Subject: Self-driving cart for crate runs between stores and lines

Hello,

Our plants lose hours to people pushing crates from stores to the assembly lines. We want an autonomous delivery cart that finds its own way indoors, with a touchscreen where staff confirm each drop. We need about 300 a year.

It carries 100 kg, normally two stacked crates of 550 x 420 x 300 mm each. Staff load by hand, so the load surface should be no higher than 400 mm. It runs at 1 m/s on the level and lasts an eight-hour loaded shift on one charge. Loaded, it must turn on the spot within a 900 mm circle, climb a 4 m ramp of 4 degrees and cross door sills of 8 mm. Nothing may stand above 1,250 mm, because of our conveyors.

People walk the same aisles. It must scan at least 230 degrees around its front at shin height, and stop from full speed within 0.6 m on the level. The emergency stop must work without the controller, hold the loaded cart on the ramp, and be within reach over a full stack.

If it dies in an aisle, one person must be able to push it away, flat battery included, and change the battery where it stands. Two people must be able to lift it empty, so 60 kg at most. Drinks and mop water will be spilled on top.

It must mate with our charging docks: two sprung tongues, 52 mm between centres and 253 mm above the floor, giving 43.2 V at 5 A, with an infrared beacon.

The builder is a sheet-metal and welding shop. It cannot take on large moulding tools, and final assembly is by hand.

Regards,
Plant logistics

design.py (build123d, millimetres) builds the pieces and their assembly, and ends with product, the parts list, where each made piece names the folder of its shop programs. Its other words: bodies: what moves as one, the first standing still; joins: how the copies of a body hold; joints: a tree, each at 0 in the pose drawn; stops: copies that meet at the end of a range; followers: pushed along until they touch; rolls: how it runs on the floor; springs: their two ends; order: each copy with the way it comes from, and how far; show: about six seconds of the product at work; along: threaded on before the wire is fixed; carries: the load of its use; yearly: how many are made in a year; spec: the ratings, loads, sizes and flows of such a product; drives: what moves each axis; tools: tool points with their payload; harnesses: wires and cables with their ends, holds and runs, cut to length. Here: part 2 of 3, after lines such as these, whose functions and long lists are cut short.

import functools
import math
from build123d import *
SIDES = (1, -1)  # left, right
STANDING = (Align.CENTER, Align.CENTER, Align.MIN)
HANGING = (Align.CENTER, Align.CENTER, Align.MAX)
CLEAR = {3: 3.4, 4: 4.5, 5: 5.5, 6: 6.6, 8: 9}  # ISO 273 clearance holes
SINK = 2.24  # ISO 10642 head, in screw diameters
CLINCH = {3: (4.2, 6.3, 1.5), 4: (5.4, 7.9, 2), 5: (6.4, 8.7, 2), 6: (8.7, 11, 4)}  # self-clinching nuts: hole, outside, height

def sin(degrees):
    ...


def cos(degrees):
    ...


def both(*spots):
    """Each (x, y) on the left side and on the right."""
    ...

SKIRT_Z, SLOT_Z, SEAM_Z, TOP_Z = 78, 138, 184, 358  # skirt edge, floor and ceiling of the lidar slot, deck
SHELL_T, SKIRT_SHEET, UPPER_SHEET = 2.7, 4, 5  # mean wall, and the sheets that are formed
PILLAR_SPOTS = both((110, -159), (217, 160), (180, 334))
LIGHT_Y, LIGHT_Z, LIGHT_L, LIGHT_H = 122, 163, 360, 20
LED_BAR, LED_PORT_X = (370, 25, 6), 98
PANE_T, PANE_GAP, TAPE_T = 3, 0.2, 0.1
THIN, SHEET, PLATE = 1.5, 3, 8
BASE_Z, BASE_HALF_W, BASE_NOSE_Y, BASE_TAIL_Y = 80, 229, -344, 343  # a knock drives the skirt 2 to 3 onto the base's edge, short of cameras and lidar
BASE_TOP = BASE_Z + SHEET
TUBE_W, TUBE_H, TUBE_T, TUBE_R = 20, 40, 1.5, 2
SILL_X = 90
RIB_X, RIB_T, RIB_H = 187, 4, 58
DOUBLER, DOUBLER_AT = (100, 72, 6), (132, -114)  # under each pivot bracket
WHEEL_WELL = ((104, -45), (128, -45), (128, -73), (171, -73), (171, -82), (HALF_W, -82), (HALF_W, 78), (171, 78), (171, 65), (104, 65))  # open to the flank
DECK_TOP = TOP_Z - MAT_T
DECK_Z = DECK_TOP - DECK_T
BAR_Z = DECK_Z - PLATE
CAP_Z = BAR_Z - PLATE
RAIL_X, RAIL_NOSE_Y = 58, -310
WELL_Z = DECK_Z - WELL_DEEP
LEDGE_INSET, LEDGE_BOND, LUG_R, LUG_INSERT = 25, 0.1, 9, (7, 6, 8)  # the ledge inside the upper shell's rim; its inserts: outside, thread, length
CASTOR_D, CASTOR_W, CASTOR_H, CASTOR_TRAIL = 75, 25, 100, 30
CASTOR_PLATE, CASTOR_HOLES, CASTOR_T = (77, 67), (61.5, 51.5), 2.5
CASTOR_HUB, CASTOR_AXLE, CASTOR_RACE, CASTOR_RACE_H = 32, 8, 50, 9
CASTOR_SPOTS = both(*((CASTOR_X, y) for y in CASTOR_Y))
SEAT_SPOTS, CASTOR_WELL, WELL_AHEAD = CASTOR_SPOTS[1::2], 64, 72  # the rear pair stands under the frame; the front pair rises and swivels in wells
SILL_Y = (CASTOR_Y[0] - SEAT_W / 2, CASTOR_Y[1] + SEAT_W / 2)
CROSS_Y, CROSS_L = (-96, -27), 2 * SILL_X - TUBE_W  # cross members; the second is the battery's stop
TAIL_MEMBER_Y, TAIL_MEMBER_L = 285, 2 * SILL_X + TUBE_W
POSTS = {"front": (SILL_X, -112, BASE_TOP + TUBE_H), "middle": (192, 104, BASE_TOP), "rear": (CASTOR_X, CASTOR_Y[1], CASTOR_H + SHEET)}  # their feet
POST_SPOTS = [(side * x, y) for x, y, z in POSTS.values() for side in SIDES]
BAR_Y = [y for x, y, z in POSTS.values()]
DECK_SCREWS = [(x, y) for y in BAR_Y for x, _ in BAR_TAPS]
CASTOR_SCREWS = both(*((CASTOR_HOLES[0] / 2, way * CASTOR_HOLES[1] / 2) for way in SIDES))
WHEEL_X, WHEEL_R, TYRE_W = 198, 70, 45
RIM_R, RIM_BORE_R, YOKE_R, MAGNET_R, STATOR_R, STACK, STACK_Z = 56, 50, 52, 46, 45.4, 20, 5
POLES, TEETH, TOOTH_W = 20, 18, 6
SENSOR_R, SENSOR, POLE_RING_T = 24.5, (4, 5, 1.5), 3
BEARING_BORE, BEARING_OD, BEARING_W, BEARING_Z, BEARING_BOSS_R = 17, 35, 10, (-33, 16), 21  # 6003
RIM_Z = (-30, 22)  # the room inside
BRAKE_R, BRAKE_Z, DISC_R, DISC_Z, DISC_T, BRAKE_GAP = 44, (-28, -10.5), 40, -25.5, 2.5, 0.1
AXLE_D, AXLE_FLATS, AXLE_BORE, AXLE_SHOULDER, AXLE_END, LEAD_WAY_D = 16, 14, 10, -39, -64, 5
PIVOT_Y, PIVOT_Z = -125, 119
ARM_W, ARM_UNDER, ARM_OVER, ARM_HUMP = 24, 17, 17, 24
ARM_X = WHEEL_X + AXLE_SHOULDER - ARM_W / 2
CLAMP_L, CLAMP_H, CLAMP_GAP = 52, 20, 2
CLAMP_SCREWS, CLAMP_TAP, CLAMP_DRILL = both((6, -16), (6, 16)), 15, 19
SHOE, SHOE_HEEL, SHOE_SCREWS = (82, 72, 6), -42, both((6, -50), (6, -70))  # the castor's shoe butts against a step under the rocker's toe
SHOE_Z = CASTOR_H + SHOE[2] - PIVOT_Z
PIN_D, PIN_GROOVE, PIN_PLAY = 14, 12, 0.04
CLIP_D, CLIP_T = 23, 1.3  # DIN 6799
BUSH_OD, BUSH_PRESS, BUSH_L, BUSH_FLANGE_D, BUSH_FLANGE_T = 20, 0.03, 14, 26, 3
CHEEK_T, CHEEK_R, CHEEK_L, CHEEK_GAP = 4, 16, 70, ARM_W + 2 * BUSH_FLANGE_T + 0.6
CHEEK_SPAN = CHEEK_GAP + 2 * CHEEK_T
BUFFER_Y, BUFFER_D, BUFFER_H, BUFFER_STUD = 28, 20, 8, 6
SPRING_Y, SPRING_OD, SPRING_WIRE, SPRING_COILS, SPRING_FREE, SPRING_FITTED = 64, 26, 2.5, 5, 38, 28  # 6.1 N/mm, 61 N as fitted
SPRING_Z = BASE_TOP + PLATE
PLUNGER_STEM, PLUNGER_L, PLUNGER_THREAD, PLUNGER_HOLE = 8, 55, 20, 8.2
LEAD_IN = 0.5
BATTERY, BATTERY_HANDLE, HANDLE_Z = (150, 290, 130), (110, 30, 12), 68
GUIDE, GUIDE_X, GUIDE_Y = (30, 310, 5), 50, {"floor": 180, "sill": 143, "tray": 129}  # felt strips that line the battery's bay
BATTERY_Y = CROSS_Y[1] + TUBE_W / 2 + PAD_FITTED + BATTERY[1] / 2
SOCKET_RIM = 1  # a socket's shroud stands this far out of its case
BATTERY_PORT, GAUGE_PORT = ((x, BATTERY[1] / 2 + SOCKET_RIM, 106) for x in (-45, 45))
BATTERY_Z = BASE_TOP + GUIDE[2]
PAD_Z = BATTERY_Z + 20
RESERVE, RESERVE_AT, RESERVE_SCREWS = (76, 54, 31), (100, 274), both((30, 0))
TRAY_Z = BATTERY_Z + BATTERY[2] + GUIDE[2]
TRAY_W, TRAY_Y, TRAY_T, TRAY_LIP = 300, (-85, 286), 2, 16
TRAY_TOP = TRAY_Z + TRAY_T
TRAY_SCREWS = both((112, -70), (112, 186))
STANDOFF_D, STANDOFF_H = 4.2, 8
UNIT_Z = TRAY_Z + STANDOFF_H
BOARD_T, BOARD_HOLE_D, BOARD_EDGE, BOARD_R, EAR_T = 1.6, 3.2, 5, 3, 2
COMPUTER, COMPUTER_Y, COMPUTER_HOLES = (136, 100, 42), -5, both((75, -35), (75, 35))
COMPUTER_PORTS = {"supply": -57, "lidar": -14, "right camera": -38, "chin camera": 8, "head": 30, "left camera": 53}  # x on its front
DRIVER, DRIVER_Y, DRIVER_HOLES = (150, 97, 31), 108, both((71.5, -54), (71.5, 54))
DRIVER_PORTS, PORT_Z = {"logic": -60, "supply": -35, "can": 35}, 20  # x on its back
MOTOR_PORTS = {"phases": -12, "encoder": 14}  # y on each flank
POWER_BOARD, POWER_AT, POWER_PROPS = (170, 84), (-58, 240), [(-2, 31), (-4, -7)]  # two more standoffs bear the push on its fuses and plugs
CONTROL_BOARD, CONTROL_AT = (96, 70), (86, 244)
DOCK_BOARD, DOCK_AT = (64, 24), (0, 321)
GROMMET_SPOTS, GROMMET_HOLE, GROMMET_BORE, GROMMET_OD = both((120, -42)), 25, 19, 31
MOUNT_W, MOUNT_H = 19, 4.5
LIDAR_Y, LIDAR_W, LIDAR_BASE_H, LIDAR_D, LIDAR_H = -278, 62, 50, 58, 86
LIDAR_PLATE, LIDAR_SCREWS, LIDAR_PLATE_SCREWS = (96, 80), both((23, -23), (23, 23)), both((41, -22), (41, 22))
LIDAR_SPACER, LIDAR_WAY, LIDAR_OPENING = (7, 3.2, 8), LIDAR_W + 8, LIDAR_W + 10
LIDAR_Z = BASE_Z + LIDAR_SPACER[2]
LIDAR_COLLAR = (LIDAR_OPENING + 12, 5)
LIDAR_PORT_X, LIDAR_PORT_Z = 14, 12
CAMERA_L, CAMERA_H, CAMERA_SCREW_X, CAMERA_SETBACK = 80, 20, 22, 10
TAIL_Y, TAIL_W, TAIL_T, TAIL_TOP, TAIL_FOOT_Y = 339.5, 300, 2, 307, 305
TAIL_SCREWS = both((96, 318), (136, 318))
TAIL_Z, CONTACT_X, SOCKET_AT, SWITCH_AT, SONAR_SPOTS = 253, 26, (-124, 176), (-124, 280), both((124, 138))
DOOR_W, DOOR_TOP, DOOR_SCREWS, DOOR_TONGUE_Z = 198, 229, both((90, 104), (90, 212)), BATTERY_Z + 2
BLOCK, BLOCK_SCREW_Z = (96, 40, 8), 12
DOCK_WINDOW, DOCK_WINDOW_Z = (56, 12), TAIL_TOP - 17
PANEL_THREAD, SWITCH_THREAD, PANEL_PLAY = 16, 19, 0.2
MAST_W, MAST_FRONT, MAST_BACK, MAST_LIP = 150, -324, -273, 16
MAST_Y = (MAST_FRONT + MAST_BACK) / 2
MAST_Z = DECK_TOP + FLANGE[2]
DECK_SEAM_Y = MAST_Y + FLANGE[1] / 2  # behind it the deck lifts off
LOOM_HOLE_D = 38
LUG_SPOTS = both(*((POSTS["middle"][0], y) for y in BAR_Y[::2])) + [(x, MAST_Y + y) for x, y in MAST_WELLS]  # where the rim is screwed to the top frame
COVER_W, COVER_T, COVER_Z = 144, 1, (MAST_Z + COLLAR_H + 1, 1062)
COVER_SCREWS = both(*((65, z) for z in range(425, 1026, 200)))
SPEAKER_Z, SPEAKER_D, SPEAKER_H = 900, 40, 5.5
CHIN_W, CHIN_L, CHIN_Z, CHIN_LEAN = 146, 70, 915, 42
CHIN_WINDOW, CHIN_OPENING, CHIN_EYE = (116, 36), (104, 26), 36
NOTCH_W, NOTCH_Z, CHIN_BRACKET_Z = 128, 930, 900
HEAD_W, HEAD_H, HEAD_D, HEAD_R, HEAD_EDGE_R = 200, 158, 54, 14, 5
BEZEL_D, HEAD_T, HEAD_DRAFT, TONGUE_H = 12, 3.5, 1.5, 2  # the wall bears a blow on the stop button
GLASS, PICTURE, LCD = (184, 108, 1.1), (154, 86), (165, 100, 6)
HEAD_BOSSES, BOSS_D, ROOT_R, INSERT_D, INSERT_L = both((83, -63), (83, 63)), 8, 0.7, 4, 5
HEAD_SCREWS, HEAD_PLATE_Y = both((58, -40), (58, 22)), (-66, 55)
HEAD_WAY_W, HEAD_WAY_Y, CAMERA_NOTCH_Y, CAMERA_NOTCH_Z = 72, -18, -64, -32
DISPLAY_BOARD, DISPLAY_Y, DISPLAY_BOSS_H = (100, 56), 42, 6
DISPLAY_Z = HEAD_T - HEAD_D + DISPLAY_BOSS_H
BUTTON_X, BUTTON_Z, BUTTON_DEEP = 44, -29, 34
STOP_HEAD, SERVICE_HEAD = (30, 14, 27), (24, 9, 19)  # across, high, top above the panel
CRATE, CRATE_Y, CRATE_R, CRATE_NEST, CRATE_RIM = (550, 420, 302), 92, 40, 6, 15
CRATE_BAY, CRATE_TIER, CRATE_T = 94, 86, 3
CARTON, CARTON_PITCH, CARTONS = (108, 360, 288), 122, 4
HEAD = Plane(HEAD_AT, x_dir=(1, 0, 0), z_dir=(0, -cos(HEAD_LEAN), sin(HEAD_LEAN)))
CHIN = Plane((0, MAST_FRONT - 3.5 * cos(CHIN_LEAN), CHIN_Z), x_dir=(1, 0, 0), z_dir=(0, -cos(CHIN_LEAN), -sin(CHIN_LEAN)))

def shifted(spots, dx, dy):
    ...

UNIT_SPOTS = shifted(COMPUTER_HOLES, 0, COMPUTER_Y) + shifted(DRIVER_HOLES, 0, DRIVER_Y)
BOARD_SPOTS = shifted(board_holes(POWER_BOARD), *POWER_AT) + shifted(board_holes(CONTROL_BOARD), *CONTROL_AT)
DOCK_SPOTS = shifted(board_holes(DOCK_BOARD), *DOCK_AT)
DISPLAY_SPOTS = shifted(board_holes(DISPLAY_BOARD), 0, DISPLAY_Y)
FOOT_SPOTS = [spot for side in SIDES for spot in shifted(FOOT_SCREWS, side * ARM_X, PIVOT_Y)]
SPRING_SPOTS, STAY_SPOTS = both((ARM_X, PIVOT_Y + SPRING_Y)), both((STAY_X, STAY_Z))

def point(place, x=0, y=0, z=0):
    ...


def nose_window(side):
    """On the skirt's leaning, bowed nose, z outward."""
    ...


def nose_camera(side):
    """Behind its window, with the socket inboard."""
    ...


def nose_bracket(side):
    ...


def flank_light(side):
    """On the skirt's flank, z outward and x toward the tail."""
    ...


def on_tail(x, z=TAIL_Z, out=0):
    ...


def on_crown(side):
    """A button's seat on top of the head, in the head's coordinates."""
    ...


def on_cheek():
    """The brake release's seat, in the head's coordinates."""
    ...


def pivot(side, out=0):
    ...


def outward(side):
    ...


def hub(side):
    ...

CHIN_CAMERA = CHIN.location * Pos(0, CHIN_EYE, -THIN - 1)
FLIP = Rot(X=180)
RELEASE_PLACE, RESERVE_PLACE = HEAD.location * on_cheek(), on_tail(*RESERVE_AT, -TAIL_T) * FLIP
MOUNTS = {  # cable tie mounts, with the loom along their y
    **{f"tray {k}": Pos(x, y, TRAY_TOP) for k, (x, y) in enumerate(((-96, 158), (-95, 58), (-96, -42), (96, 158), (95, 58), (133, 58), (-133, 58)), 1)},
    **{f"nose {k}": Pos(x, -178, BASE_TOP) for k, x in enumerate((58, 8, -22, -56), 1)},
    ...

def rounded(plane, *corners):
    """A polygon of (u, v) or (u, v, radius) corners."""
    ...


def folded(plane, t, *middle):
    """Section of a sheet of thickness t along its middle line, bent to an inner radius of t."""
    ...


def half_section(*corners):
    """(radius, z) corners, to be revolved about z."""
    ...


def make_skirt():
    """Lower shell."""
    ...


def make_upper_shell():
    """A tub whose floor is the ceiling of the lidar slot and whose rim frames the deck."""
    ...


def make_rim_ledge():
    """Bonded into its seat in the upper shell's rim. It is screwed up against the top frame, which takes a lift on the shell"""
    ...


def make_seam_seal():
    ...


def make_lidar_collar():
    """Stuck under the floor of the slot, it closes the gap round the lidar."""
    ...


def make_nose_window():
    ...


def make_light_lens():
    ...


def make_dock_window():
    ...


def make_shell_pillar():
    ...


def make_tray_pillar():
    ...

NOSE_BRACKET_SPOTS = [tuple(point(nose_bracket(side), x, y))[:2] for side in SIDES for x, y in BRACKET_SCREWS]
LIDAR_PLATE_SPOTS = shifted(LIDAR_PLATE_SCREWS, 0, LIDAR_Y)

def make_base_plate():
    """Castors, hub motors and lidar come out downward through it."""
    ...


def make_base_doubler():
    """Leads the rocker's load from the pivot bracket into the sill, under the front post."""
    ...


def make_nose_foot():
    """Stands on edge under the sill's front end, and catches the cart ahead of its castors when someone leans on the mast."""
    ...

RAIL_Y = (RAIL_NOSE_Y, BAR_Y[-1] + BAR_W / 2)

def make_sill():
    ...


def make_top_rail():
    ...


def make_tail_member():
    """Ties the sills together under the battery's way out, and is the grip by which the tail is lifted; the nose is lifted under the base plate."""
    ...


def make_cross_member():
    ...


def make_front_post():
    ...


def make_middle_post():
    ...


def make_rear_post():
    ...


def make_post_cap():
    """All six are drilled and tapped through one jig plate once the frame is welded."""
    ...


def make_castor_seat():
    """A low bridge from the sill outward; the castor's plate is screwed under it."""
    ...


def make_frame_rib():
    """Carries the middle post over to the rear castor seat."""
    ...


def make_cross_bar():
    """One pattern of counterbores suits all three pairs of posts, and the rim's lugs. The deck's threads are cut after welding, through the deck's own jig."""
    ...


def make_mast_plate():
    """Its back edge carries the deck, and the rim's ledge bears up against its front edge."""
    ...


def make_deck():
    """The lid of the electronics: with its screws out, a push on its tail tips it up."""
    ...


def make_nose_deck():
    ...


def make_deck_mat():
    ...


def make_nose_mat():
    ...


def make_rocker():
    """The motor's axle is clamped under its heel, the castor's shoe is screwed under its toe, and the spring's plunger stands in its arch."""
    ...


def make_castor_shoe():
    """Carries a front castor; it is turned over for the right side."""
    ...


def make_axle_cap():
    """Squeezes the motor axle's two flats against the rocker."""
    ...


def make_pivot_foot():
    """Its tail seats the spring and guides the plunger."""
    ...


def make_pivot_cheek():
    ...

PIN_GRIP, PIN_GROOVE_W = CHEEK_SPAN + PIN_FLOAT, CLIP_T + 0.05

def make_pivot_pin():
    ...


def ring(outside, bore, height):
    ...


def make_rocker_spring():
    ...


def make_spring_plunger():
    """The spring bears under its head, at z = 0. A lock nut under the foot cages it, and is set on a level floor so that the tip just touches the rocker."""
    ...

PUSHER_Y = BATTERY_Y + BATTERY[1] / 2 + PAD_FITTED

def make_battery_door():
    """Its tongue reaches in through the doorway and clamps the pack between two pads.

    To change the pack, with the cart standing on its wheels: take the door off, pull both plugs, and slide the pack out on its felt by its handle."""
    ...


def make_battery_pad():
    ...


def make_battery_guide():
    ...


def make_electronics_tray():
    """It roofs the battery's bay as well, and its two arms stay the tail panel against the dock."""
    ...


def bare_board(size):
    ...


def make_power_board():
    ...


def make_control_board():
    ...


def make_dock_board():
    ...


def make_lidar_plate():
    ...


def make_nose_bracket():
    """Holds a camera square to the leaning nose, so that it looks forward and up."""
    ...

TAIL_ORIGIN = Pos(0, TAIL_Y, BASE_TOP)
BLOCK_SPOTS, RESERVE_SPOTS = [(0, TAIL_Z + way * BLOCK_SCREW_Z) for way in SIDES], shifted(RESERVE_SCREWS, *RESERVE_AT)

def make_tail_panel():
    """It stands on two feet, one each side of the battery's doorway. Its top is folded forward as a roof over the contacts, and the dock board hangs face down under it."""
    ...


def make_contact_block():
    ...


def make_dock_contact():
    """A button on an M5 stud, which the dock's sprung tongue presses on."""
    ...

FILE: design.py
def make_mast_cover():
    with BuildPart() as cover:
        with BuildSketch():
            RectangleRounded(COVER_W, COVER_Z[1] - COVER_Z[0], 3, align=(Align.CENTER, Align.MIN))
            with Locations(*shifted(COVER_SCREWS, 0, -COVER_Z[0])):
                Circle(CLEAR[3] / 2, mode=Mode.SUBTRACT)
            with Locations((0, SPEAKER_Z - COVER_Z[0])):  # the loudspeaker's grille
                for radius, count in ((0, 1), (7, 6), (14, 12)):
                    with PolarLocations(radius, count):
                        Circle(2, mode=Mode.SUBTRACT)
        extrude(amount=COVER_T)
    return cover.part


def make_chin():
    """The wedge under the head: a sloping face, and two cheeks that reach back to the mast."""
    x, head = (CHIN_W - THIN) / 2, HEAD.location
    heel, crook = point(head, 0, -HEAD_H / 2, -HEAD_D - 0.5), point(head, 0, HEAD_PLATE_Y[0] - 1, -HEAD_D - 0.5)
    cheek = [CHIN.to_local_coords(spot) for spot in (heel, crook, Vector(0, MAST_FRONT, crook.Z - 1))]
    with BuildPart() as chin:
        extrude(folded(Plane.XZ, THIN, (-x, -CHIN_L), (-x, -THIN / 2), (x, -THIN / 2), (x, -CHIN_L)), CHIN_L, dir=(0, 1, 0))
        extrude(rounded(Plane.YZ, (0, -3.5), (0, 0), (CHIN_L, 0), (CHIN_L, -3.5), *((spot.Y, spot.Z) for spot in cheek)), CHIN_W, both=True, mode=Mode.INTERSECT)
        with BuildSketch(Plane((0, CHIN_EYE, 0))):
            RectangleRounded(*CHIN_OPENING, 3)
        extrude(amount=-THIN, mode=Mode.SUBTRACT)
    return chin.part


def make_head_plate():
    x, way, (low, high) = MAST_W / 2, HEAD_WAY_W / 2 + 2, HEAD_PLATE_Y
    with BuildPart() as plate:
        extrude(rounded(Plane.XY, (-x, low), (-way, low), (-way, HEAD_WAY_Y + 2, 8), (way, HEAD_WAY_Y + 2, 8), (way, low), (x, low), (x, high, 3), (-x, high, 3)), SHEET)
        with Locations(*HEAD_SCREWS):
            Hole(CLINCH[5][0] / 2)
    return plate.part


def head_outline(inset):
    with BuildSketch() as outline:
        RectangleRounded(HEAD_W - 2 * inset, HEAD_H - 2 * inset, HEAD_R - inset)
    return outline.sketch


def head_body(way, inset=0):
    """The head from its parting forward (1) or backward (-1)."""
    with BuildPart() as body:
        with BuildSketch(Plane((0, 0, -BEZEL_D), x_dir=(1, 0, 0), z_dir=(0, 0, way))):
            add(head_outline(inset))
        extrude(amount=(BEZEL_D if way > 0 else HEAD_D - BEZEL_D) - inset, taper=HEAD_DRAFT)
        fillet(body.edges().group_by(Axis.Z)[-1 if way > 0 else 0], HEAD_EDGE_R - inset)
    return body.part


def boss_roots(moulding, z):
    return [edge for edge in moulding.edges().filter_by(GeomType.CIRCLE) if edge.is_closed and abs(edge.arc_center.Z - z) < 0.01 and edge.radius > INSERT_D / 2 + 0.1]


def make_head_bezel():
    with BuildPart() as bezel:
        add(head_body(1))
        add(head_body(1, HEAD_T), mode=Mode.SUBTRACT)
        extrude(Pos(Z=-BEZEL_D) * head_outline(HEAD_T / 2 - 0.1), TONGUE_H + 0.2, mode=Mode.SUBTRACT)  # rebate for the housing's tongue
        with BuildSketch():
            RectangleRounded(GLASS[0] + 0.4, GLASS[1] + 0.4, 4.2)
        extrude(amount=-GLASS[2], mode=Mode.SUBTRACT)
        with BuildSketch():
            RectangleRounded(LCD[0] + 1, LCD[1] + 1, 1)
        extrude(amount=-HEAD_T, mode=Mode.SUBTRACT)
        with Locations(*((x, y, -BEZEL_D) for x, y in HEAD_BOSSES)):
            Cone(BOSS_D / 2 - 0.2, BOSS_D / 2, BEZEL_D - HEAD_T, align=STANDING)
            Cylinder(INSERT_D / 2, BEZEL_D - HEAD_T, align=STANDING, mode=Mode.SUBTRACT)
        fillet(boss_roots(bezel, -HEAD_T), ROOT_R)
    return bezel.part


def housing_recesses():
    """What opens toward the back of the housing: four screw wells, the loom's way and a notch over the chin camera."""
    with BuildPart() as recesses:
        with Locations(*((x, y, -HEAD_D) for x, y in HEAD_BOSSES)):
            Cone(4.6, 3.4, HEAD_D - BEZEL_D - HEAD_T, align=STANDING)
        with BuildSketch(Plane.XY.offset(-HEAD_D)):
            wide, narrow, low = NOTCH_W / 2, HEAD_WAY_W / 2, -HEAD_H / 2 - 5
            add(rounded(Plane.XY, (-wide, low), (wide, low), (wide, CAMERA_NOTCH_Y, 4), (narrow, CAMERA_NOTCH_Y, 4), (narrow, HEAD_WAY_Y, 6),
                        (-narrow, HEAD_WAY_Y, 6), (-narrow, CAMERA_NOTCH_Y, 4), (-wide, CAMERA_NOTCH_Y, 4)))
        extrude(amount=HEAD_D + CAMERA_NOTCH_Z, taper=3)
    return recesses.part


def housing_moulding():
    floor = HEAD_T - HEAD_D
    with BuildPart() as housing:
        add(head_body(-1))
        add(head_body(-1, HEAD_T), mode=Mode.SUBTRACT)
        with BuildSketch(Plane.XY.offset(-BEZEL_D)):  # tongue that locates the bezel
            add(head_outline(HEAD_T / 2 + 0.1))
            add(head_outline(HEAD_T), mode=Mode.SUBTRACT)
        extrude(amount=TONGUE_H)
        with Locations(*((x, y, floor) for x, y in HEAD_BOSSES)):
            Cone(6.4, 5.2, -BEZEL_D - floor, align=STANDING)
            Hole(CLEAR[3] / 2)
        with Locations(*((x, y, DISPLAY_Z) for x, y in DISPLAY_SPOTS)):
            Cone(BOSS_D / 2, BOSS_D / 2 - 0.2, DISPLAY_BOSS_H, align=HANGING)
            Cylinder(INSERT_D / 2, INSERT_L + 0.8, align=HANGING, mode=Mode.SUBTRACT)
        fillet(boss_roots(housing, floor), ROOT_R)
        with Locations(*HEAD_SCREWS):
            Hole(CLEAR[5] / 2)
        add(housing_recesses(), mode=Mode.SUBTRACT)
    return housing.part


def make_head_housing():
    with BuildPart() as housing:
        add(housing_moulding())
        with Locations(*(on_crown(side) for side in SIDES)):
            Hole((PANEL_THREAD + PANEL_PLAY) / 2, HEAD_T + 1)
        with Locations(on_cheek()):
            Hole((SWITCH_THREAD + PANEL_PLAY) / 2, HEAD_T + 1)
    return housing.part


# Bought: the hub motor

def make_motor_axle():
    r, collar = BEARING_BORE / 2, BEARING_Z[0]
    with BuildPart() as axle:
        revolve(half_section((AXLE_BORE / 2, AXLE_END), (AXLE_D / 2 - LEAD_IN, AXLE_END), (AXLE_D / 2, AXLE_END + LEAD_IN), (AXLE_D / 2, AXLE_SHOULDER), (11, AXLE_SHOULDER), (11, collar), (r, collar),
                             (r, BEARING_Z[1] + BEARING_W - 0.5), (0, BEARING_Z[1] + BEARING_W - 0.5), (0, STACK_Z - STACK / 2), (AXLE_BORE / 2, STACK_Z - STACK / 2)))
        with Locations(*((side * (AXLE_FLATS + AXLE_D) / 2, 0, AXLE_SHOULDER) for side in SIDES)):
            Box(AXLE_D, AXLE_D, AXLE_SHOULDER - AXLE_END, align=HANGING, mode=Mode.SUBTRACT)
        with Locations(Pos(Z=(BRAKE_Z[1] + STACK_Z - STACK / 2) / 2) * Rot(X=90)):  # the leads leave the bore between brake and stator
            Hole(LEAD_WAY_D / 2)
    return axle.part


def make_motor_stator():
    with BuildPart() as stator:
        with BuildSketch():
            Circle(STATOR_R)
            Circle(STATOR_R - 2.5, mode=Mode.SUBTRACT)
            with PolarLocations(STATOR_R, TEETH, start_angle=180 / TEETH):
                Rectangle(8, 2.5, mode=Mode.SUBTRACT)
            with PolarLocations(34, TEETH):
                Rectangle(20, TOOTH_W)
            Circle(27)
            Circle(BEARING_BORE / 2, mode=Mode.SUBTRACT)
        extrude(amount=STACK / 2, both=True)
    return stator.part


def make_motor_winding():
    with BuildPart() as coil:
        with BuildSketch(Plane.YZ):
            RectangleRounded(9.5, STACK + 9, 4)
            Rectangle(TOOTH_W, STACK, mode=Mode.SUBTRACT)
        extrude(amount=14)
    with BuildPart() as winding:
        with PolarLocations(28, TEETH):
            add(coil.part)
    return winding.part


def make_motor_encoder():
    """The board of the magnetic encoder and the three Hall sensors."""
    with BuildPart() as encoder:
        with Locations((0, 0, STACK / 2)):
            Cylinder(27, BOARD_T, align=STANDING)
        with Locations((0, 0, STACK / 2 + BOARD_T)):
            with PolarLocations(SENSOR_R, 4):
                Box(*SENSOR, align=STANDING)
        Hole(BEARING_BOSS_R + 1)
    return encoder.part


def make_pole_ring():
    """The sensors' magnetised target, on the rim's end wall."""
    return ring(2 * SENSOR_R + SENSOR[0], 2 * SENSOR_R - SENSOR[0], POLE_RING_T)


def make_motor_magnets():
    """The magnets on their steel yoke, which is cast into the rim."""
    with BuildPart() as magnets:
        with BuildSketch():
            Circle(YOKE_R)
            Circle(MAGNET_R, mode=Mode.SUBTRACT)
            with PolarLocations(MAGNET_R, POLES):
                Rectangle(5, 1.5, mode=Mode.SUBTRACT)
        extrude(amount=STACK / 2, both=True)
    return magnets.part


def make_motor_brake():
    """Coil, springs, armature and end plate, fast on the axle; drawn released."""
    (low, top), under, over = BRAKE_Z, DISC_Z - BRAKE_GAP, DISC_Z + DISC_T + BRAKE_GAP
    clear = BEARING_BOSS_R + 2
    with BuildPart() as brake:
        revolve(half_section((BEARING_BORE / 2, top), (BEARING_BORE / 2, over + 1), (clear, over + 1), (clear, over), (DISC_R + 1, over), (DISC_R + 1, under), (clear, under), (clear, low),
                             (BRAKE_R, low), (BRAKE_R, top)))
    return brake.part


def make_brake_disc():
    # Splined to the cover's bearing boss
    return ring(2 * DISC_R, 2 * BEARING_BOSS_R, DISC_T)


def make_motor_rim():
    seat, top, (low, roof) = BEARING_OD / 2, BEARING_Z[1] + BEARING_W, RIM_Z
    with BuildPart() as rim:
        revolve(half_section((RIM_BORE_R, low), (RIM_R, low), (RIM_R, roof + 1), (RIM_R - 2, roof + 3), (24, roof + 3), (BEARING_BOSS_R, top + 3), (0, top + 3), (0, top + 0.5), (seat - 2, top + 0.5),
                             (seat - 2, top), (seat, top), (seat, BEARING_Z[1]), (BEARING_BOSS_R, BEARING_Z[1]), (BEARING_BOSS_R + 1, roof), (RIM_BORE_R, roof)))
        with Locations((0, 0, STACK_Z)):
            Cylinder(YOKE_R, STACK, mode=Mode.SUBTRACT)
    return rim.part


def make_motor_cover():
    seat, low, face = BEARING_OD / 2, BEARING_Z[0], RIM_Z[0]
    with BuildPart() as cover:
        revolve(half_section((11.5, low - 2), (22, low - 2), (24, low), (RIM_R, low), (RIM_R, face), (RIM_BORE_R, face), (RIM_BORE_R, face + 3), (47, face + 3), (47, face), (BEARING_BOSS_R, face),
                             (BEARING_BOSS_R, low + BEARING_W), (seat, low + BEARING_W), (seat, low), (seat - 2, low), (seat - 2, low - 0.5), (11.5, low - 0.5)))
        with Locations((0, 0, low)):  # heads of the cover's screws
            with PolarLocations(RIM_R - 3.2, 6):
                Cylinder(2.7, 1, align=HANGING)
    return cover.part


def make_bearing_inner():
    return ring(25.9, BEARING_BORE, BEARING_W)


def make_bearing_outer():
    return ring(BEARING_OD, 26, BEARING_W)


def make_tyre():
    z = TYRE_W / 2
    with BuildPart() as tyre:
        revolve(half_section((RIM_R, -z), (WHEEL_R, -z, 7), (WHEEL_R, z, 7), (RIM_R, z)))
        with Locations((0, 0, -8), (0, 0, 6)):  # tread grooves
            add(ring(2 * WHEEL_R + 2, 2 * WHEEL_R - 3, 2), mode=Mode.SUBTRACT)
    return tyre.part


# Bought: castors, with the wheel trailing toward +y

CASTOR_AXLE_AT = Pos(0, CASTOR_TRAIL, CASTOR_D / 2 - CASTOR_H) * Rot(Y=90)


def make_castor_plate():
    under = 2 * CASTOR_T + CASTOR_RACE_H + 0.2
    with BuildPart() as plate:
        with BuildSketch():
            RectangleRounded(*CASTOR_PLATE, 6)
            with Locations(*CASTOR_SCREWS):
                Circle(CLEAR[6] / 2, mode=Mode.SUBTRACT)
        extrude(amount=-CASTOR_T)
        revolve(half_section((0, -CASTOR_T), (18, -CASTOR_T), (23, -6.9), (5, -6.9), (5, -under), (7.5, -under), (5, -under - 2.4), (0, -under - 2.4)))  # upper race and king pin
    return plate.part


def make_castor_fork():
    top = -CASTOR_T - CASTOR_RACE_H
    x, z = (CASTOR_HUB + CASTOR_T) / 2, top - CASTOR_T / 2
    y, low = CASTOR_TRAIL, CASTOR_D / 2 - CASTOR_H - 10
    with BuildPart() as fork:
        extrude(folded(Plane.XZ, CASTOR_T, (-x, -CASTOR_H), (-x, z), (x, z), (x, -CASTOR_H)), CASTOR_D, both=True)
        extrude(rounded(Plane.YZ, (-CASTOR_RACE / 2, top), (-CASTOR_RACE / 2, top - 9), (y - 4, low, 8), (y + 13, low, 8), (CASTOR_RACE / 2, top)), CASTOR_D, both=True, mode=Mode.INTERSECT)
        with Locations((0, 0, top)):  # lower race
            Cone(CASTOR_RACE / 2, 23, CASTOR_RACE_H / 2, align=STANDING)
            Cylinder(5.1, 2 * CASTOR_RACE_H, mode=Mode.SUBTRACT)
        with Locations(CASTOR_AXLE_AT):
            Cylinder(CASTOR_AXLE / 2, 2 * x)
        with BuildSketch(*(Plane(CASTOR_AXLE_AT).offset(side * (x + 3)) for side in SIDES)):  # bolt head and nut
            RegularPolygon(6.5, 6, major_radius=False)
        extrude(amount=3, both=True)
    return fork.part


def make_castor_wheel():
    r, z, hub_z = CASTOR_D / 2, CASTOR_W / 2, CASTOR_HUB / 2 - 0.2
    half = [(CASTOR_AXLE / 2 + 0.1, hub_z), (9, hub_z), (9, 5), (25, 5), (25, z - 1), (28.5, z - 1), (28.5, z), (r, z, 4)]
    with BuildPart() as wheel:
        revolve(half_section(*half, *((u, -v, *radius) for u, v, *radius in half[::-1])))
    return wheel.part


# Bought: electrical units

def make_battery():
    with BuildPart() as battery:
        Box(*BATTERY, align=STANDING)
        fillet(battery.edges(), 4)
        with Locations(BATTERY_PORT, GAUGE_PORT):
            Box(22, SOCKET_RIM, 12, align=(Align.CENTER, Align.MAX, Align.CENTER))
        with BuildSketch(Plane((0, BATTERY[1] / 2, HANDLE_Z))):  # handle
            RectangleRounded(BATTERY_HANDLE[0], 2 * BATTERY_HANDLE[1], 14)
            RectangleRounded(BATTERY_HANDLE[0] - 12, 2 * BATTERY_HANDLE[1] - 12, 8, mode=Mode.SUBTRACT)
        extrude(amount=BATTERY_HANDLE[2] / 2, both=True)
    return battery.part


RESERVE_PORT = (-20, -12, RESERVE[2] + SOCKET_RIM)


def make_reserve_battery():
    """Feeds the brake release when the pack is flat, has failed or is out."""
    with BuildPart() as box:
        with BuildSketch():
            RectangleRounded(*RESERVE[:2], 3)
        extrude(amount=RESERVE[2])
        with Locations(RESERVE_PORT):
            Box(10, 7, SOCKET_RIM, align=HANGING)
        with Locations(*RESERVE_SCREWS):
            Hole(3 / 2, 5)
    return box.part


def finned_case(size, plate, holes, fins):
    with BuildPart() as case:
        with BuildSketch():
            RectangleRounded(*plate, 3)
            with Locations(*holes):
                Circle(CLEAR[3] / 2, mode=Mode.SUBTRACT)
        extrude(amount=EAR_T)
        Box(*size, align=STANDING)
        with Locations((0, 0, size[2])):
            with GridLocations(8, 0, 15, 1):
                Box(5, size[1], fins, align=HANGING, mode=Mode.SUBTRACT)
    return case.part


def make_computer():
    with BuildPart() as computer:
        add(finned_case(COMPUTER, (COMPUTER[0] + 26, COMPUTER[1]), COMPUTER_HOLES, 10))
        with Locations(*((x, -COMPUTER[1] / 2, PORT_Z) for x in COMPUTER_PORTS.values())):
            Box(17, 2 * SOCKET_RIM, 14)
        with Locations((COMPUTER[0] / 2, 0, PORT_Z)):  # serial port
            Box(2 * SOCKET_RIM, 12, 8)
    return computer.part


def make_motor_driver():
    with BuildPart() as driver:
        add(finned_case(DRIVER, (DRIVER[0], DRIVER[1] + 21), DRIVER_HOLES, 4))
        with Locations(*((side * DRIVER[0] / 2, y, PORT_Z) for side in SIDES for y in MOTOR_PORTS.values())):
            Box(2 * SOCKET_RIM, 16, 9)
        with Locations(*((x, DRIVER[1] / 2, PORT_Z) for x in DRIVER_PORTS.values())):
            Box(17, 2 * SOCKET_RIM, 10)
    return driver.part


def make_lidar():
    with BuildPart() as lidar:
        with BuildSketch():
            RectangleRounded(LIDAR_W, LIDAR_W, 4)
        extrude(amount=LIDAR_BASE_H)
        revolve(half_section((0, LIDAR_BASE_H), (LIDAR_D / 2 - 4, LIDAR_BASE_H), (LIDAR_D / 2, LIDAR_H - 8), (LIDAR_D / 2, LIDAR_H, 3), (0, LIDAR_H)))
        with Locations(*((x, y, LIDAR_PORT_Z) for x, y in both((LIDAR_PORT_X, LIDAR_W / 2)))):
            Box(16, 2 * SOCKET_RIM, 14)
        with Locations(*LIDAR_SCREWS):
            Hole(3 / 2, 7)
    return lidar.part


def make_depth_camera():
    """It looks along z from z = 0; the socket is in its +x end."""
    with BuildPart() as camera:
        with BuildSketch():
            RectangleRounded(CAMERA_L, CAMERA_H, 3)
        extrude(amount=-CAMERA_H)
        with GridLocations(20, 0, 3, 1):  # two lenses and the projector
            Hole(4.5, 1)
        with Locations(*((side * CAMERA_SCREW_X, 0, -CAMERA_H) for side in SIDES)):
            Hole(3 / 2, 6)
    return camera.part


def make_led_bar():
    with BuildPart() as bar:
        Box(*LED_BAR, align=HANGING)
        Box(LIGHT_L - 10, 12, 3, align=HANGING, mode=Mode.SUBTRACT)
        with Locations((0, 0, -3)):
            with GridLocations(16.5, 0, 21, 1):
                Box(5, 5, 1.5, align=STANDING)
        with Locations((LED_PORT_X, 0, -LED_BAR[2])):
            Box(7, 5, 5, align=HANGING)
    return bar.part


def make_screen_glass():
    # The cover glass's black border; its clear middle is drawn with the panel
    with BuildPart() as glass:
        with BuildSketch():
            RectangleRounded(*GLASS[:2], 4)
            Rectangle(*PICTURE, mode=Mode.SUBTRACT)
        extrude(amount=-GLASS[2])
    return glass.part


LCD_SOCKET = (0, -10, -GLASS[2] - LCD[2] - 3)


def make_screen_panel():
    with BuildPart() as panel:
        Box(*PICTURE, GLASS[2], align=HANGING)
        with Locations((0, 0, -GLASS[2])):
            Box(*LCD, align=HANGING)
        with Locations(LCD_SOCKET):
            Box(30, 8, 6, align=(Align.CENTER, Align.MAX, Align.CENTER))
    return panel.part


DISPLAY_PORT_X, DISPLAY_LVDS_Y = 22, 12


def make_display_computer():
    edge = (Align.CENTER, Align.MIN, Align.MIN)
    with BuildPart() as board:
        add(bare_board(DISPLAY_BOARD))
        with Locations((0, -DISPLAY_BOARD[1] / 2, BOARD_T)):
            Box(16, 21, 14, align=edge)  # Ethernet
            with Locations(*both((DISPLAY_PORT_X, 0))):  # loudspeaker, supply
                Box(9, 8, 7, align=edge)
        with Locations((0, DISPLAY_LVDS_Y, BOARD_T)):
            Box(28, 6, 4, align=STANDING)  # screen
            with Locations(*both((29, -6))):  # processor, radio with its aerial
                Box(20, 20, 2, align=STANDING)
    return board.part


def make_loudspeaker():
    r = SPEAKER_D / 2
    with BuildPart() as speaker:
        revolve(half_section((0, 1.5), (r - 3, 0.6), (r - 3, 0), (r, 0), (r, 2.5), (11, 3), (11, SPEAKER_H), (0, SPEAKER_H)))
    return speaker.part


BUTTON_TABS = both((4.4, -6.5), (4.4, 6.5))


def make_button_body():
    with BuildPart() as body:
        revolve(half_section((0, -9.5), (PANEL_THREAD / 2, -9.5), (PANEL_THREAD / 2, 0), (10, 0), (10, 5, 1.2), (6.7, 5), (6.7, 0), (0, 0)))
    return body.part


def make_button_contacts():
    with BuildPart() as contacts:
        with BuildSketch(Plane.XY.offset(-9.5)):
            RectangleRounded(18, 18, 2)
        extrude(amount=15.5 - BUTTON_DEEP)
        with Locations(*((x, y, -BUTTON_DEEP) for x, y in BUTTON_TABS)):
            Box(2.8, 0.5, 6, align=STANDING)
    return contacts.part


def mushroom(d, height, top):
    with BuildPart() as head:
        revolve(half_section((0, 4), (6.55, 4), (6.55, top - height), (d / 2, top - height, 1.5), (d / 2, top, height / 2), (0, top)))
    return head.part


def make_stop_head():
    return mushroom(*STOP_HEAD)


def make_service_head():
    return mushroom(*SERVICE_HEAD)


SWITCH_DEEP, SOCKET_DEEP, SONAR_DEEP, TAB_X = 37, 12, 22, 4
SOCKET_PINS = [(3.8 * sin(turn), -3.8 * cos(turn)) for turn in (240, 120, 0)]  # GX16-3: plus, minus, pilot


def make_power_switch():
    r = SWITCH_THREAD / 2
    with BuildPart() as switch:
        revolve(half_section((0, -30), (r - 1, -30), (r - 1, -16), (r, -16), (r, 0), (11, 0), (11, 1.2), (10.2, 2), (7.35, 2), (7.35, -3), (0, -3)))
        with Locations(*((side * TAB_X, 0, -SWITCH_DEEP) for side in SIDES)):
            Box(0.5, 2.8, 7, align=STANDING)
    return switch.part


def make_power_button():
    with BuildPart() as button:
        revolve(half_section((0, -0.5), (7.25, -0.5), (7.25, 2.3, 0.25), (0, 2.3)))
    return button.part


def make_release_switch():
    return make_power_switch()


def make_release_button():
    return make_power_button()


def make_charge_socket():
    """GX16, with its flange behind the panel at z = 0."""
    r = PANEL_THREAD / 2
    with BuildPart() as socket:
        revolve(half_section((0, -7.5), (r, -7.5), (r, -2.5), (9.5, -2.5), (9.5, 0), (r, 0), (r, 11.5), (6.6, 11.5), (6.6, 1), (0, 1)))
        with Locations(*((x, y, -SOCKET_DEEP) for x, y in SOCKET_PINS)):
            Cylinder(1, 21.5, align=STANDING)
    return socket.part


def make_sonar():
    r = PANEL_THREAD / 2
    with BuildPart() as sonar:
        revolve(half_section((0, -SONAR_DEEP), (r, -SONAR_DEEP), (r, 0), (11, 0), (11, 3, 1.5), (7.5, 3), (7.5, 2.5), (0, 2.5)))
    return sonar.part


# Bought: standard parts

def screw(d, length, head, key, top):
    """A hexagon socket screw; head: its corners, from the shank round to the top face at height top."""
    with BuildPart() as part:
        revolve(half_section((0, -length), (0.4 * d, -length), (d / 2, 0.1 * d - length), *head, (0, top)))
        with BuildSketch(Plane.XY.offset(top)):
            RegularPolygon(key / 2, 6, major_radius=False)
        extrude(amount=-0.4 * d, mode=Mode.SUBTRACT)
    return part.part


@functools.cache
def cap_screw(d, length):
    r, key = {3: (2.75, 2.5), 4: (3.5, 3), 6: (5, 5)}[d]
    return screw(d, length, [(d / 2, 0), (r, 0), (r, 0.9 * d), (0.9 * r, d)], key, d)


@functools.cache
def button_screw(d, length):
    r, key = {3: (2.85, 2), 4: (3.8, 2.5), 5: (4.75, 3), 6: (5.25, 4), 8: (7, 5)}[d]
    return screw(d, length, [(d / 2, 0), (r, 0), (r, 0.1 * d), (0.8 * r, 0.35 * d), (0.5 * r, 0.55 * d)], key, 0.55 * d)


@functools.cache
def sunk_screw(d, length):
    return screw(d, length, [(d / 2, (1 - SINK) * d / 2), (SINK * d / 2, 0)], {5: 3}[d], 0)


@functools.cache
def nut(d, flats, height):
    with BuildPart() as part:
        with BuildSketch():
            RegularPolygon(flats / 2, 6, major_radius=False)
            Circle(d / 2, mode=Mode.SUBTRACT)
        extrude(amount=height)
    return part.part


def make_plunger_nut():
    with BuildPart() as lock_nut:
        add(nut(PLUNGER_STEM, 13, 6.8))
        revolve(half_section((PLUNGER_STEM / 2, 6.8), (6.1, 6.8), (5.2, 9.2), (PLUNGER_STEM / 2, 9.2)))
    return lock_nut.part


def make_pivot_clip():
    with BuildPart() as clip:
        add(ring(CLIP_D, PIN_GROOVE, CLIP_T))
        Box(CLIP_D, 0.8 * PIN_GROOVE, CLIP_T, align=(Align.MIN, Align.CENTER, Align.MIN), mode=Mode.SUBTRACT)
    return clip.part


def flanged(bore, outside, length, flange_d, flange_t):
    """A sleeve that hangs from z = 0 under its flange."""
    with BuildPart() as part:
        Cylinder(outside / 2, length, align=HANGING)
        Cylinder(flange_d / 2, flange_t, align=STANDING)
        Hole(bore / 2)
    return part.part


def make_pivot_bush():
    return flanged(PIN_D, BUSH_OD + BUSH_PRESS, BUSH_L - BUSH_FLANGE_T, BUSH_FLANGE_D, BUSH_FLANGE_T)


@functools.cache
def clinch_nut(d):
    hole, outside, height = CLINCH[d]
    return flanged(d, hole, 0.9, outside, height)


def heat_set(outside, d, length):
    with BuildPart() as insert:
        Cylinder(outside / 2, length, align=HANGING)
        Hole(d / 2)
    return insert.part


def make_insert():
    return heat_set(INSERT_D, 3, INSERT_L)


def make_rim_insert():
    return heat_set(*LUG_INSERT)

def make_loom_bush():
    return flanged(LOOM_HOLE_D - 4, LOOM_HOLE_D, MAST_Z - BAR_Z + 1, LOOM_HOLE_D + 4, 2)


def make_grommet():
    bore, hole, rim = GROMMET_BORE / 2, GROMMET_HOLE / 2, GROMMET_OD / 2
    with BuildPart() as grommet:
        revolve(half_section((bore, -2), (rim, -2, 0.8), (rim, 0), (hole, 0), (hole, TRAY_T), (rim, TRAY_T), (rim, TRAY_T + 2, 0.8), (bore, TRAY_T + 2)))
    return grommet.part


def make_tube_plug():
    """Its ribbed shank hangs from z = 0, in the tube."""
    with BuildPart() as plug:
        with BuildSketch():
            RectangleRounded(TUBE_W, TUBE_H, TUBE_R)
        extrude(amount=2)
        with BuildSketch():
            RectangleRounded(TUBE_W - 4 * TUBE_T, TUBE_H - 4 * TUBE_T, 1)
        extrude(amount=-11)
        with BuildSketch(*(Plane.XY.offset(-z) for z in (2, 5.5, 9))):
            RectangleRounded(TUBE_W - 2 * TUBE_T, TUBE_H - 2 * TUBE_T, TUBE_R - TUBE_T)
        extrude(amount=-1.2)
        Box(TUBE_W - 6 * TUBE_T, TUBE_H - 6 * TUBE_T, 11, align=HANGING, mode=Mode.SUBTRACT)
    return plug.part


def make_edge_trim():
    """Covers the wheel well's inner edge, at x = 0, where the motor's cables pass."""
    with BuildPart() as trim:
        extrude(rounded(Plane.XZ, (-3.5, -1), (1.5, -1, 1.5), (1.5, SHEET + 1, 1.5), (-3.5, SHEET + 1), (-3.5, SHEET), (0, SHEET), (0, 0), (-3.5, 0)), 40, both=True)
    return trim.part


def make_buffer():
    with BuildPart() as buffer:
        Cylinder(BUFFER_D / 2, BUFFER_H, align=STANDING)
        Cylinder(6 / 2, BUFFER_STUD, align=HANGING)
    return buffer.part


def make_tie_mount():
    with BuildPart() as mount:
        Box(MOUNT_W, MOUNT_W, 1.5, align=STANDING)
        Box(5, 9, MOUNT_H, align=STANDING)
        with Locations((0, 0, 1.5)):
            Box(5, 4.5, 1.8, align=STANDING, mode=Mode.SUBTRACT)
    return mount.part


# The load

def make_crate():
    length, width, height = CRATE
    middle = CRATE_NEST + 16 + 1.5 * CRATE_TIER
    with BuildPart() as crate:
        for inset, low, high, mode in ((0, CRATE_NEST, height, Mode.ADD), (CRATE_RIM + 1, 0, CRATE_NEST, Mode.ADD),
                                       (CRATE_RIM, CRATE_NEST + CRATE_T, height, Mode.SUBTRACT), (CRATE_RIM + 1 + CRATE_T, CRATE_T, height, Mode.SUBTRACT)):
            with BuildSketch(Plane.XY.offset(low)):
                RectangleRounded(length - 2 * inset, width - 2 * inset, CRATE_R - inset)
            extrude(amount=high - low, mode=mode)
        with BuildSketch(*(Plane.XY.offset(middle + tier * CRATE_TIER) for tier in (-1, 0, 1))):  # the walls lie back between rim, foot and two hoops
            Rectangle(length + 2, width + 2)
            RectangleRounded(length - 10, width - 10, CRATE_R - 5, mode=Mode.SUBTRACT)
        extrude(amount=(CRATE_TIER - CRATE_T) / 2, both=True, mode=Mode.SUBTRACT)
        for wall, reach, bays in ((Plane.XZ, width / 2, 5), (Plane.YZ, length / 2, 3)):
            with BuildSketch(wall.offset(reach), wall.offset(-reach)):  # bays between upright ribs
                with Locations((0, middle)):
                    with GridLocations(CRATE_BAY, CRATE_TIER, bays, 3):
                        Rectangle(CRATE_BAY - 8, CRATE_TIER - CRATE_T)
            extrude(amount=CRATE_RIM - CRATE_T, both=True, mode=Mode.SUBTRACT)
            cells = [(bay - bays // 2, row) for bay in range(bays) for row in range(6)]
            slatted = [(bay * CRATE_BAY, middle + (row - 2.5) * CRATE_TIER / 2) for bay, row in cells if bays == 5 or bay or row in (0, 1, 4)]
            with BuildSketch(wall):
                with Locations(*slatted):
                    with GridLocations(20, 0, 4, 1):
                        Rectangle(10, 33)
                if bays == 3:  # hand hole above the label's field
                    with Locations((0, middle + 1.25 * CRATE_TIER - 2)):
                        SlotOverall(82, 32)
            extrude(amount=reach, both=True, mode=Mode.SUBTRACT)
    return crate.part


def make_carton():
    with BuildPart() as carton:
        Box(*CARTON, align=STANDING)
    return carton.part


CRATE_Z = [TOP_Z + tier * (CRATE[2] - CRATE_NEST) for tier in range(2)]
CAMERAS = [nose_camera(1), nose_camera(-1), CHIN_CAMERA]
WASHER_T, NUT_H, LUG_T = 0.8, 4.7, 0.8  # M4 washer, M5 nut, ring terminal
WIDE_WASHER = (15, 5.3, 1.2)  # ISO 7093, M5
FRAME_WASHER, PLUNGER_WASHER = (12, 6.4, 1.6), (16, 8.4, 1.6)

if __name__ == "__main__":
    def each(piece, places):
        return [place * piece for place in places]

    def level(spots, z, turn=Rot()):
        return [Pos(x, y, z) * turn for x, y in spots]

    head, hubs, castors = HEAD.location, [hub(side) for side in SIDES], level(CASTOR_SPOTS, CASTOR_H)
    aft, fore = Rot(X=-90), Rot(X=90)
    stop, service = head * on_crown(-1), head * on_crown(1)
    stacks = [place * Pos(Z=STACK_Z) for place in hubs]
    tail_member = Pos(0, TAIL_MEMBER_Y, BASE_Z - TUBE_W / 2)
    member_ends = [tail_member * outward(side) * Pos(Z=TAIL_MEMBER_L / 2) for side in SIDES]
    guides = (level(both((GUIDE_X, GUIDE_Y["floor"])), BASE_TOP) + [Pos(side * CROSS_L / 2, GUIDE_Y["sill"], BASE_TOP + TUBE_H / 2) * outward(-side) for side in SIDES]
              + level(both((GUIDE_X, GUIDE_Y["tray"])), TRAY_Z, FLIP))
    tubes = ((SILL_X, SILL_Y, BASE_TOP + TUBE_H / 2), (RAIL_X, RAIL_Y, BAR_Z - TUBE_H / 2))
    assembly = Compound(children=[
        Pos(Z=BASE_Z) * make_base_plate(),  # Base plate-1
        *each(make_base_doubler(), [Pos(Z=BASE_Z - DOUBLER[2]), Pos(Z=BASE_Z) * Rot(Y=180)]),  # Base doubler
        *each(make_nose_foot(), level(both((SILL_X, 0)), BASE_Z)),  # Nose foot
        *each(make_sill(), level(both((SILL_X, SILL_Y[0])), BASE_TOP + TUBE_H / 2, aft)),  # Sill
        *each(make_cross_member(), level([(-CROSS_L / 2, y) for y in CROSS_Y], BASE_TOP + TUBE_H / 2, Plane.YZ.location)),  # Cross member
        tail_member * outward(1) * Pos(Z=-TAIL_MEMBER_L / 2) * make_tail_member(),  # Tail member-1
        *each(make_frame_rib(), level(shifted(both((RIB_X, 0)), -RIB_T / 2, 0), BASE_TOP, Plane.YZ.location)),  # Frame rib
        *each(make_castor_seat(), [Pos(x, y, BASE_TOP) * Rot(Z=0 if x > 0 else 180) for x, y in SEAT_SPOTS]),  # Castor seat
        *each(make_front_post(), level(POST_SPOTS[0:2], POSTS["front"][2])),  # Front post
        *each(make_middle_post(), level(POST_SPOTS[2:4], POSTS["middle"][2])),  # Middle post
        *each(make_rear_post(), level(POST_SPOTS[4:6], POSTS["rear"][2])),  # Rear post
        *each(make_post_cap(), level(POST_SPOTS, CAP_Z)),  # Post cap
        *each(make_top_rail(), level(both((RAIL_X, RAIL_Y[0])), BAR_Z - TUBE_H / 2, aft)),  # Top rail
        *each(make_cross_bar(), [Pos(0, y, BAR_Z) for y in BAR_Y]),  # Cross bar
        Pos(0, MAST_Y, BAR_Z) * make_mast_plate(),  # Mast plate-1
        *each(make_tube_plug(), [place for x, ends, z in tubes for y, turn in zip(ends, (fore, aft)) for place in level(both((x, y)), z, turn)] + member_ends),  # Tube plug
        *each(make_edge_trim(), [Pos(side * WHEEL_WELL[0][0], 0, BASE_Z) * Rot(Z=90 - 90 * side) for side in SIDES]),  # Edge trim
        *each(ring(*FRAME_WASHER), level(POST_SPOTS + LUG_SPOTS, WELL_Z)),  # Frame washer
        *each(button_screw(6, 12), level(POST_SPOTS, WELL_Z + FRAME_WASHER[2])),  # Post screw
        *each(button_screw(6, 12), level(LUG_SPOTS, WELL_Z + FRAME_WASHER[2])),  # Rim screw
        Pos(Z=DECK_Z) * make_deck(),  # Deck-1
        *each(sunk_screw(5, 12), level(DECK_SCREWS, DECK_TOP)),  # Deck screw
        Pos(Z=DECK_TOP) * make_deck_mat(),  # Deck mat-1
        Pos(Z=DECK_Z) * make_nose_deck(),  # Nose deck-1
        Pos(Z=DECK_TOP) * make_nose_mat(),  # Nose mat-1
        Pos(0, DECK_SEAM_Y, DECK_Z) * make_seam_seal(),  # Seam seal-1

        *each(make_castor_plate(), castors),  # Castor plate
        *each(make_castor_fork(), castors),  # Castor fork
        *each(make_castor_wheel(), [place * CASTOR_AXLE_AT for place in castors]),  # Castor wheel
        *each(clinch_nut(6), [place * nut_at for place in level(SEAT_SPOTS, CASTOR_H) for nut_at in level(CASTOR_SCREWS, SHEET)]),  # Castor nut
        *each(button_screw(6, 10), [place * screw_at for place in castors for screw_at in level(CASTOR_SCREWS, -CASTOR_T, FLIP)]),  # Castor screw

        *each(make_pivot_foot(), level(both((ARM_X, PIVOT_Y)), BASE_TOP)),  # Pivot foot
        *each(make_pivot_cheek(), [pivot(side) * Plane.YZ.offset(x).location for side in SIDES for x in (CHEEK_GAP / 2, -CHEEK_SPAN / 2)]),  # Pivot cheek
        *each(make_buffer(), level(both((ARM_X, PIVOT_Y - BUFFER_Y), (ARM_X, PIVOT_Y + BUFFER_Y)), BASE_TOP + PLATE)),  # Buffer
        *each(make_rocker_spring(), level(SPRING_SPOTS, SPRING_Z)),  # Rocker spring
        *each(make_spring_plunger(), level(SPRING_SPOTS, SPRING_Z + SPRING_FITTED)),  # Spring plunger
        *each(ring(*PLUNGER_WASHER), level(SPRING_SPOTS, BASE_TOP, FLIP)),  # Plunger washer
        *each(make_plunger_nut(), level(SPRING_SPOTS, BASE_TOP - PLUNGER_WASHER[2], FLIP)),  # Plunger nut
        *each(button_screw(6, 16), level(FOOT_SPOTS, BASE_Z - DOUBLER[2], FLIP)),  # Foot screw
        *each(make_rocker(), [pivot(side) for side in SIDES]),  # Rocker
        *each(make_pivot_bush(), [pivot(side, way * ARM_W / 2) * outward(side * way) for side in SIDES for way in SIDES]),  # Pivot bush
        *each(make_pivot_pin(), [pivot(side, CHEEK_SPAN / 2) * outward(-side) for side in SIDES]),  # Pivot pin
        *each(make_pivot_clip(), [pivot(side, CHEEK_SPAN / 2 - PIN_GRIP) * outward(-side) * Rot(Z=90 + 90 * side) for side in SIDES]),  # Pivot clip
        *each(make_castor_shoe(), [pivot(1) * Pos(Z=SHOE_Z - SHOE[2]), pivot(-1) * Pos(Z=SHOE_Z) * Rot(Y=180)]),  # Castor shoe
        *each(button_screw(6, 16), [pivot(side) * place for side in SIDES for place in level(SHOE_SCREWS, SHOE_Z - SHOE[2], FLIP)]),  # Shoe screw
        *each(make_axle_cap(), level(both((ARM_X, 0)), WHEEL_R - CLAMP_GAP / 2)),  # Axle cap
        *each(cap_screw(6, 35), [place for side in SIDES for place in level(shifted(CLAMP_SCREWS, side * ARM_X, 0), WHEEL_R - CLAMP_GAP / 2 - CLAMP_H, FLIP)]),  # Clamp screw
        *each(make_motor_axle(), hubs),  # Motor axle
        *each(make_motor_stator(), stacks),  # Motor stator
        *each(make_motor_winding(), stacks),  # Motor winding
        *each(make_motor_encoder(), stacks),  # Motor encoder
        *each(make_motor_brake(), hubs),  # Motor brake
        *each(make_brake_disc(), [place * Pos(Z=DISC_Z) for place in hubs]),  # Brake disc
        *each(make_bearing_inner(), [place * Pos(Z=z) for place in hubs for z in BEARING_Z]),  # Bearing inner ring
        *each(make_bearing_outer(), [place * Pos(Z=z) for place in hubs for z in BEARING_Z]),  # Bearing outer ring
        *each(make_motor_magnets(), stacks),  # Motor magnets
        *each(make_pole_ring(), [place * Pos(Z=RIM_Z[1] - POLE_RING_T) for place in hubs]),  # Pole ring
        *each(make_motor_rim(), hubs),  # Motor rim
        *each(make_motor_cover(), hubs),  # Motor cover
        *each(make_tyre(), hubs),  # Tyre

        *each(make_battery_guide(), guides),  # Battery guide
        *each(make_battery_pad(), [Pos(0, CROSS_Y[1] + TUBE_W / 2, PAD_Z) * aft, Pos(0, PUSHER_Y, PAD_Z) * fore]),  # Battery pad
        TAIL_ORIGIN * make_battery_door(),  # Battery door-1
        *each(button_screw(4, 10), [on_tail(x, z, TAIL_T) for x, z in DOOR_SCREWS]),  # Door screw
        *each(make_tray_pillar(), level(TRAY_SCREWS, BASE_TOP)),  # Tray pillar
        Pos(0, BATTERY_Y, BATTERY_Z) * make_battery(),  # Battery-1
        Pos(Z=TRAY_Z) * make_electronics_tray(),  # Electronics tray-1
        *each(button_screw(4, 10), level(TRAY_SCREWS, TRAY_TOP)),  # Tray screw
        *each(ring(STANDOFF_D, 3, STANDOFF_H), level(UNIT_SPOTS + BOARD_SPOTS, TRAY_Z) + level(DOCK_SPOTS, TAIL_TOP, FLIP)),  # Standoff
        *each(make_grommet(), level(GROMMET_SPOTS, TRAY_Z)),  # Grommet
        Pos(0, COMPUTER_Y, UNIT_Z) * make_computer(),  # Computer-1
        Pos(0, DRIVER_Y, UNIT_Z) * make_motor_driver(),  # Motor driver-1
        Pos(*POWER_AT, UNIT_Z) * make_power_board(),  # Power board-1
        Pos(*CONTROL_AT, UNIT_Z) * make_control_board(),  # Control board-1
        Pos(*DOCK_AT, TAIL_TOP - STANDOFF_H) * Rot(Y=180) * make_dock_board(),  # Dock board-1
        *each(button_screw(3, 6), level(UNIT_SPOTS, UNIT_Z + EAR_T) + level(BOARD_SPOTS, UNIT_Z + BOARD_T) + level(DOCK_SPOTS, TAIL_TOP - STANDOFF_H - BOARD_T, FLIP)),  # Board screw
        *each(make_tie_mount(), MOUNTS.values()),  # Tie mount

        Pos(0, LIDAR_Y, BASE_Z - SHEET) * make_lidar_plate(),  # Lidar plate-1
        *each(ring(*LIDAR_SPACER), level(shifted(LIDAR_SCREWS, 0, LIDAR_Y), BASE_Z)),  # Lidar spacer
        Pos(0, LIDAR_Y, LIDAR_Z) * make_lidar(),  # Lidar-1
        *each(button_screw(3, 16), level(shifted(LIDAR_SCREWS, 0, LIDAR_Y), BASE_Z - SHEET, FLIP)),  # Lidar screw
        *each(button_screw(3, 6), level(LIDAR_PLATE_SPOTS, BASE_Z - SHEET, FLIP)),  # Lidar plate screw
        *each(make_nose_bracket(), [nose_bracket(side) for side in SIDES]),  # Nose bracket
        *each(clinch_nut(3), level(NOSE_BRACKET_SPOTS, BASE_TOP + THIN)),  # Bracket nut
        *each(button_screw(3, 6), level(NOSE_BRACKET_SPOTS, BASE_Z, FLIP)),  # Bracket screw
        *each(make_depth_camera(), CAMERAS),  # Depth camera
        *each(button_screw(3, 6), [place * screw_at for place in CAMERAS for screw_at in level(both((CAMERA_SCREW_X, 0)), -CAMERA_H - THIN, FLIP)]),  # Camera screw

        TAIL_ORIGIN * make_tail_panel(),  # Tail panel-1
        *each(clinch_nut(4), level(TAIL_SCREWS, BASE_TOP + TAIL_T) + [on_tail(x, z, -TAIL_T) * FLIP for x, z in BLOCK_SPOTS + DOOR_SCREWS]),  # Tail nut
        *each(clinch_nut(4), [on_tail(x, z, -TAIL_T - TRAY_T) * FLIP for x, z in STAY_SPOTS]),  # Stay nut
        *each(button_screw(4, 8), level(TAIL_SCREWS, BASE_Z, FLIP) + [on_tail(x, z) for x, z in STAY_SPOTS]),  # Tail screw
        RESERVE_PLACE * make_reserve_battery(),  # Reserve battery-1
        *each(button_screw(3, 6), [on_tail(x, z) for x, z in RESERVE_SPOTS]),  # Reserve screw
        on_tail(0) * make_contact_block(),  # Contact block-1
        *each(button_screw(4, 12), [on_tail(x, z, BLOCK[2]) for x, z in BLOCK_SPOTS]),  # Block screw
        *each(make_dock_contact(), [on_tail(side * CONTACT_X, out=BLOCK[2]) for side in SIDES]),  # Dock contact
        *each(nut(5, 8, NUT_H), [on_tail(side * CONTACT_X, out=out) * FLIP for out in (0, -NUT_H - LUG_T) for side in SIDES]),  # Contact nut
        on_tail(0, DOCK_WINDOW_Z) * make_dock_window(),  # Dock window-1
        on_tail(*SOCKET_AT, out=-TAIL_T) * make_charge_socket(),  # Charge socket-1
        on_tail(*SOCKET_AT) * nut(PANEL_THREAD, 18, 2),  # Socket nut-1
        on_tail(*SWITCH_AT) * make_power_switch(),  # Power switch-1
        on_tail(*SWITCH_AT) * make_power_button(),  # Power button-1
        on_tail(*SWITCH_AT, out=-TAIL_T) * FLIP * nut(SWITCH_THREAD, 22, 3),  # Switch nut-1
        *each(make_sonar(), [on_tail(x, z) for x, z in SONAR_SPOTS]),  # Sonar
        *each(nut(PANEL_THREAD, 20, 4), [on_tail(x, z, -TAIL_T) * FLIP for x, z in SONAR_SPOTS]),  # Sonar nut

        *each(make_shell_pillar(), level(PILLAR_SPOTS, BASE_TOP)),  # Shell pillar
        *each(button_screw(4, 10), level(PILLAR_SPOTS + TRAY_SCREWS, BASE_Z, FLIP)),  # Pillar screw
        Pos() * make_skirt(),  # Skirt-1
        Pos(0, LIDAR_Y, SLOT_Z - SHELL_T - LIDAR_COLLAR[1]) * make_lidar_collar(),  # Lidar collar-1
        *each(make_nose_window(), [nose_window(side) * Pos(Z=-PANE_T) for side in SIDES]),  # Nose window
        *each(make_light_lens(), [flank_light(side) * Pos(Z=-SHELL_T) for side in SIDES]),  # Light lens
        *each(make_led_bar(), [flank_light(side) * Pos(Z=-SHELL_T - TAPE_T) for side in SIDES]),  # LED bar
        Pos() * make_upper_shell(),  # Upper shell-1
        Pos(Z=CAP_Z) * make_rim_ledge(),  # Rim ledge-1
        *each(make_rim_insert(), level(LUG_SPOTS, BAR_Z)),  # Rim insert
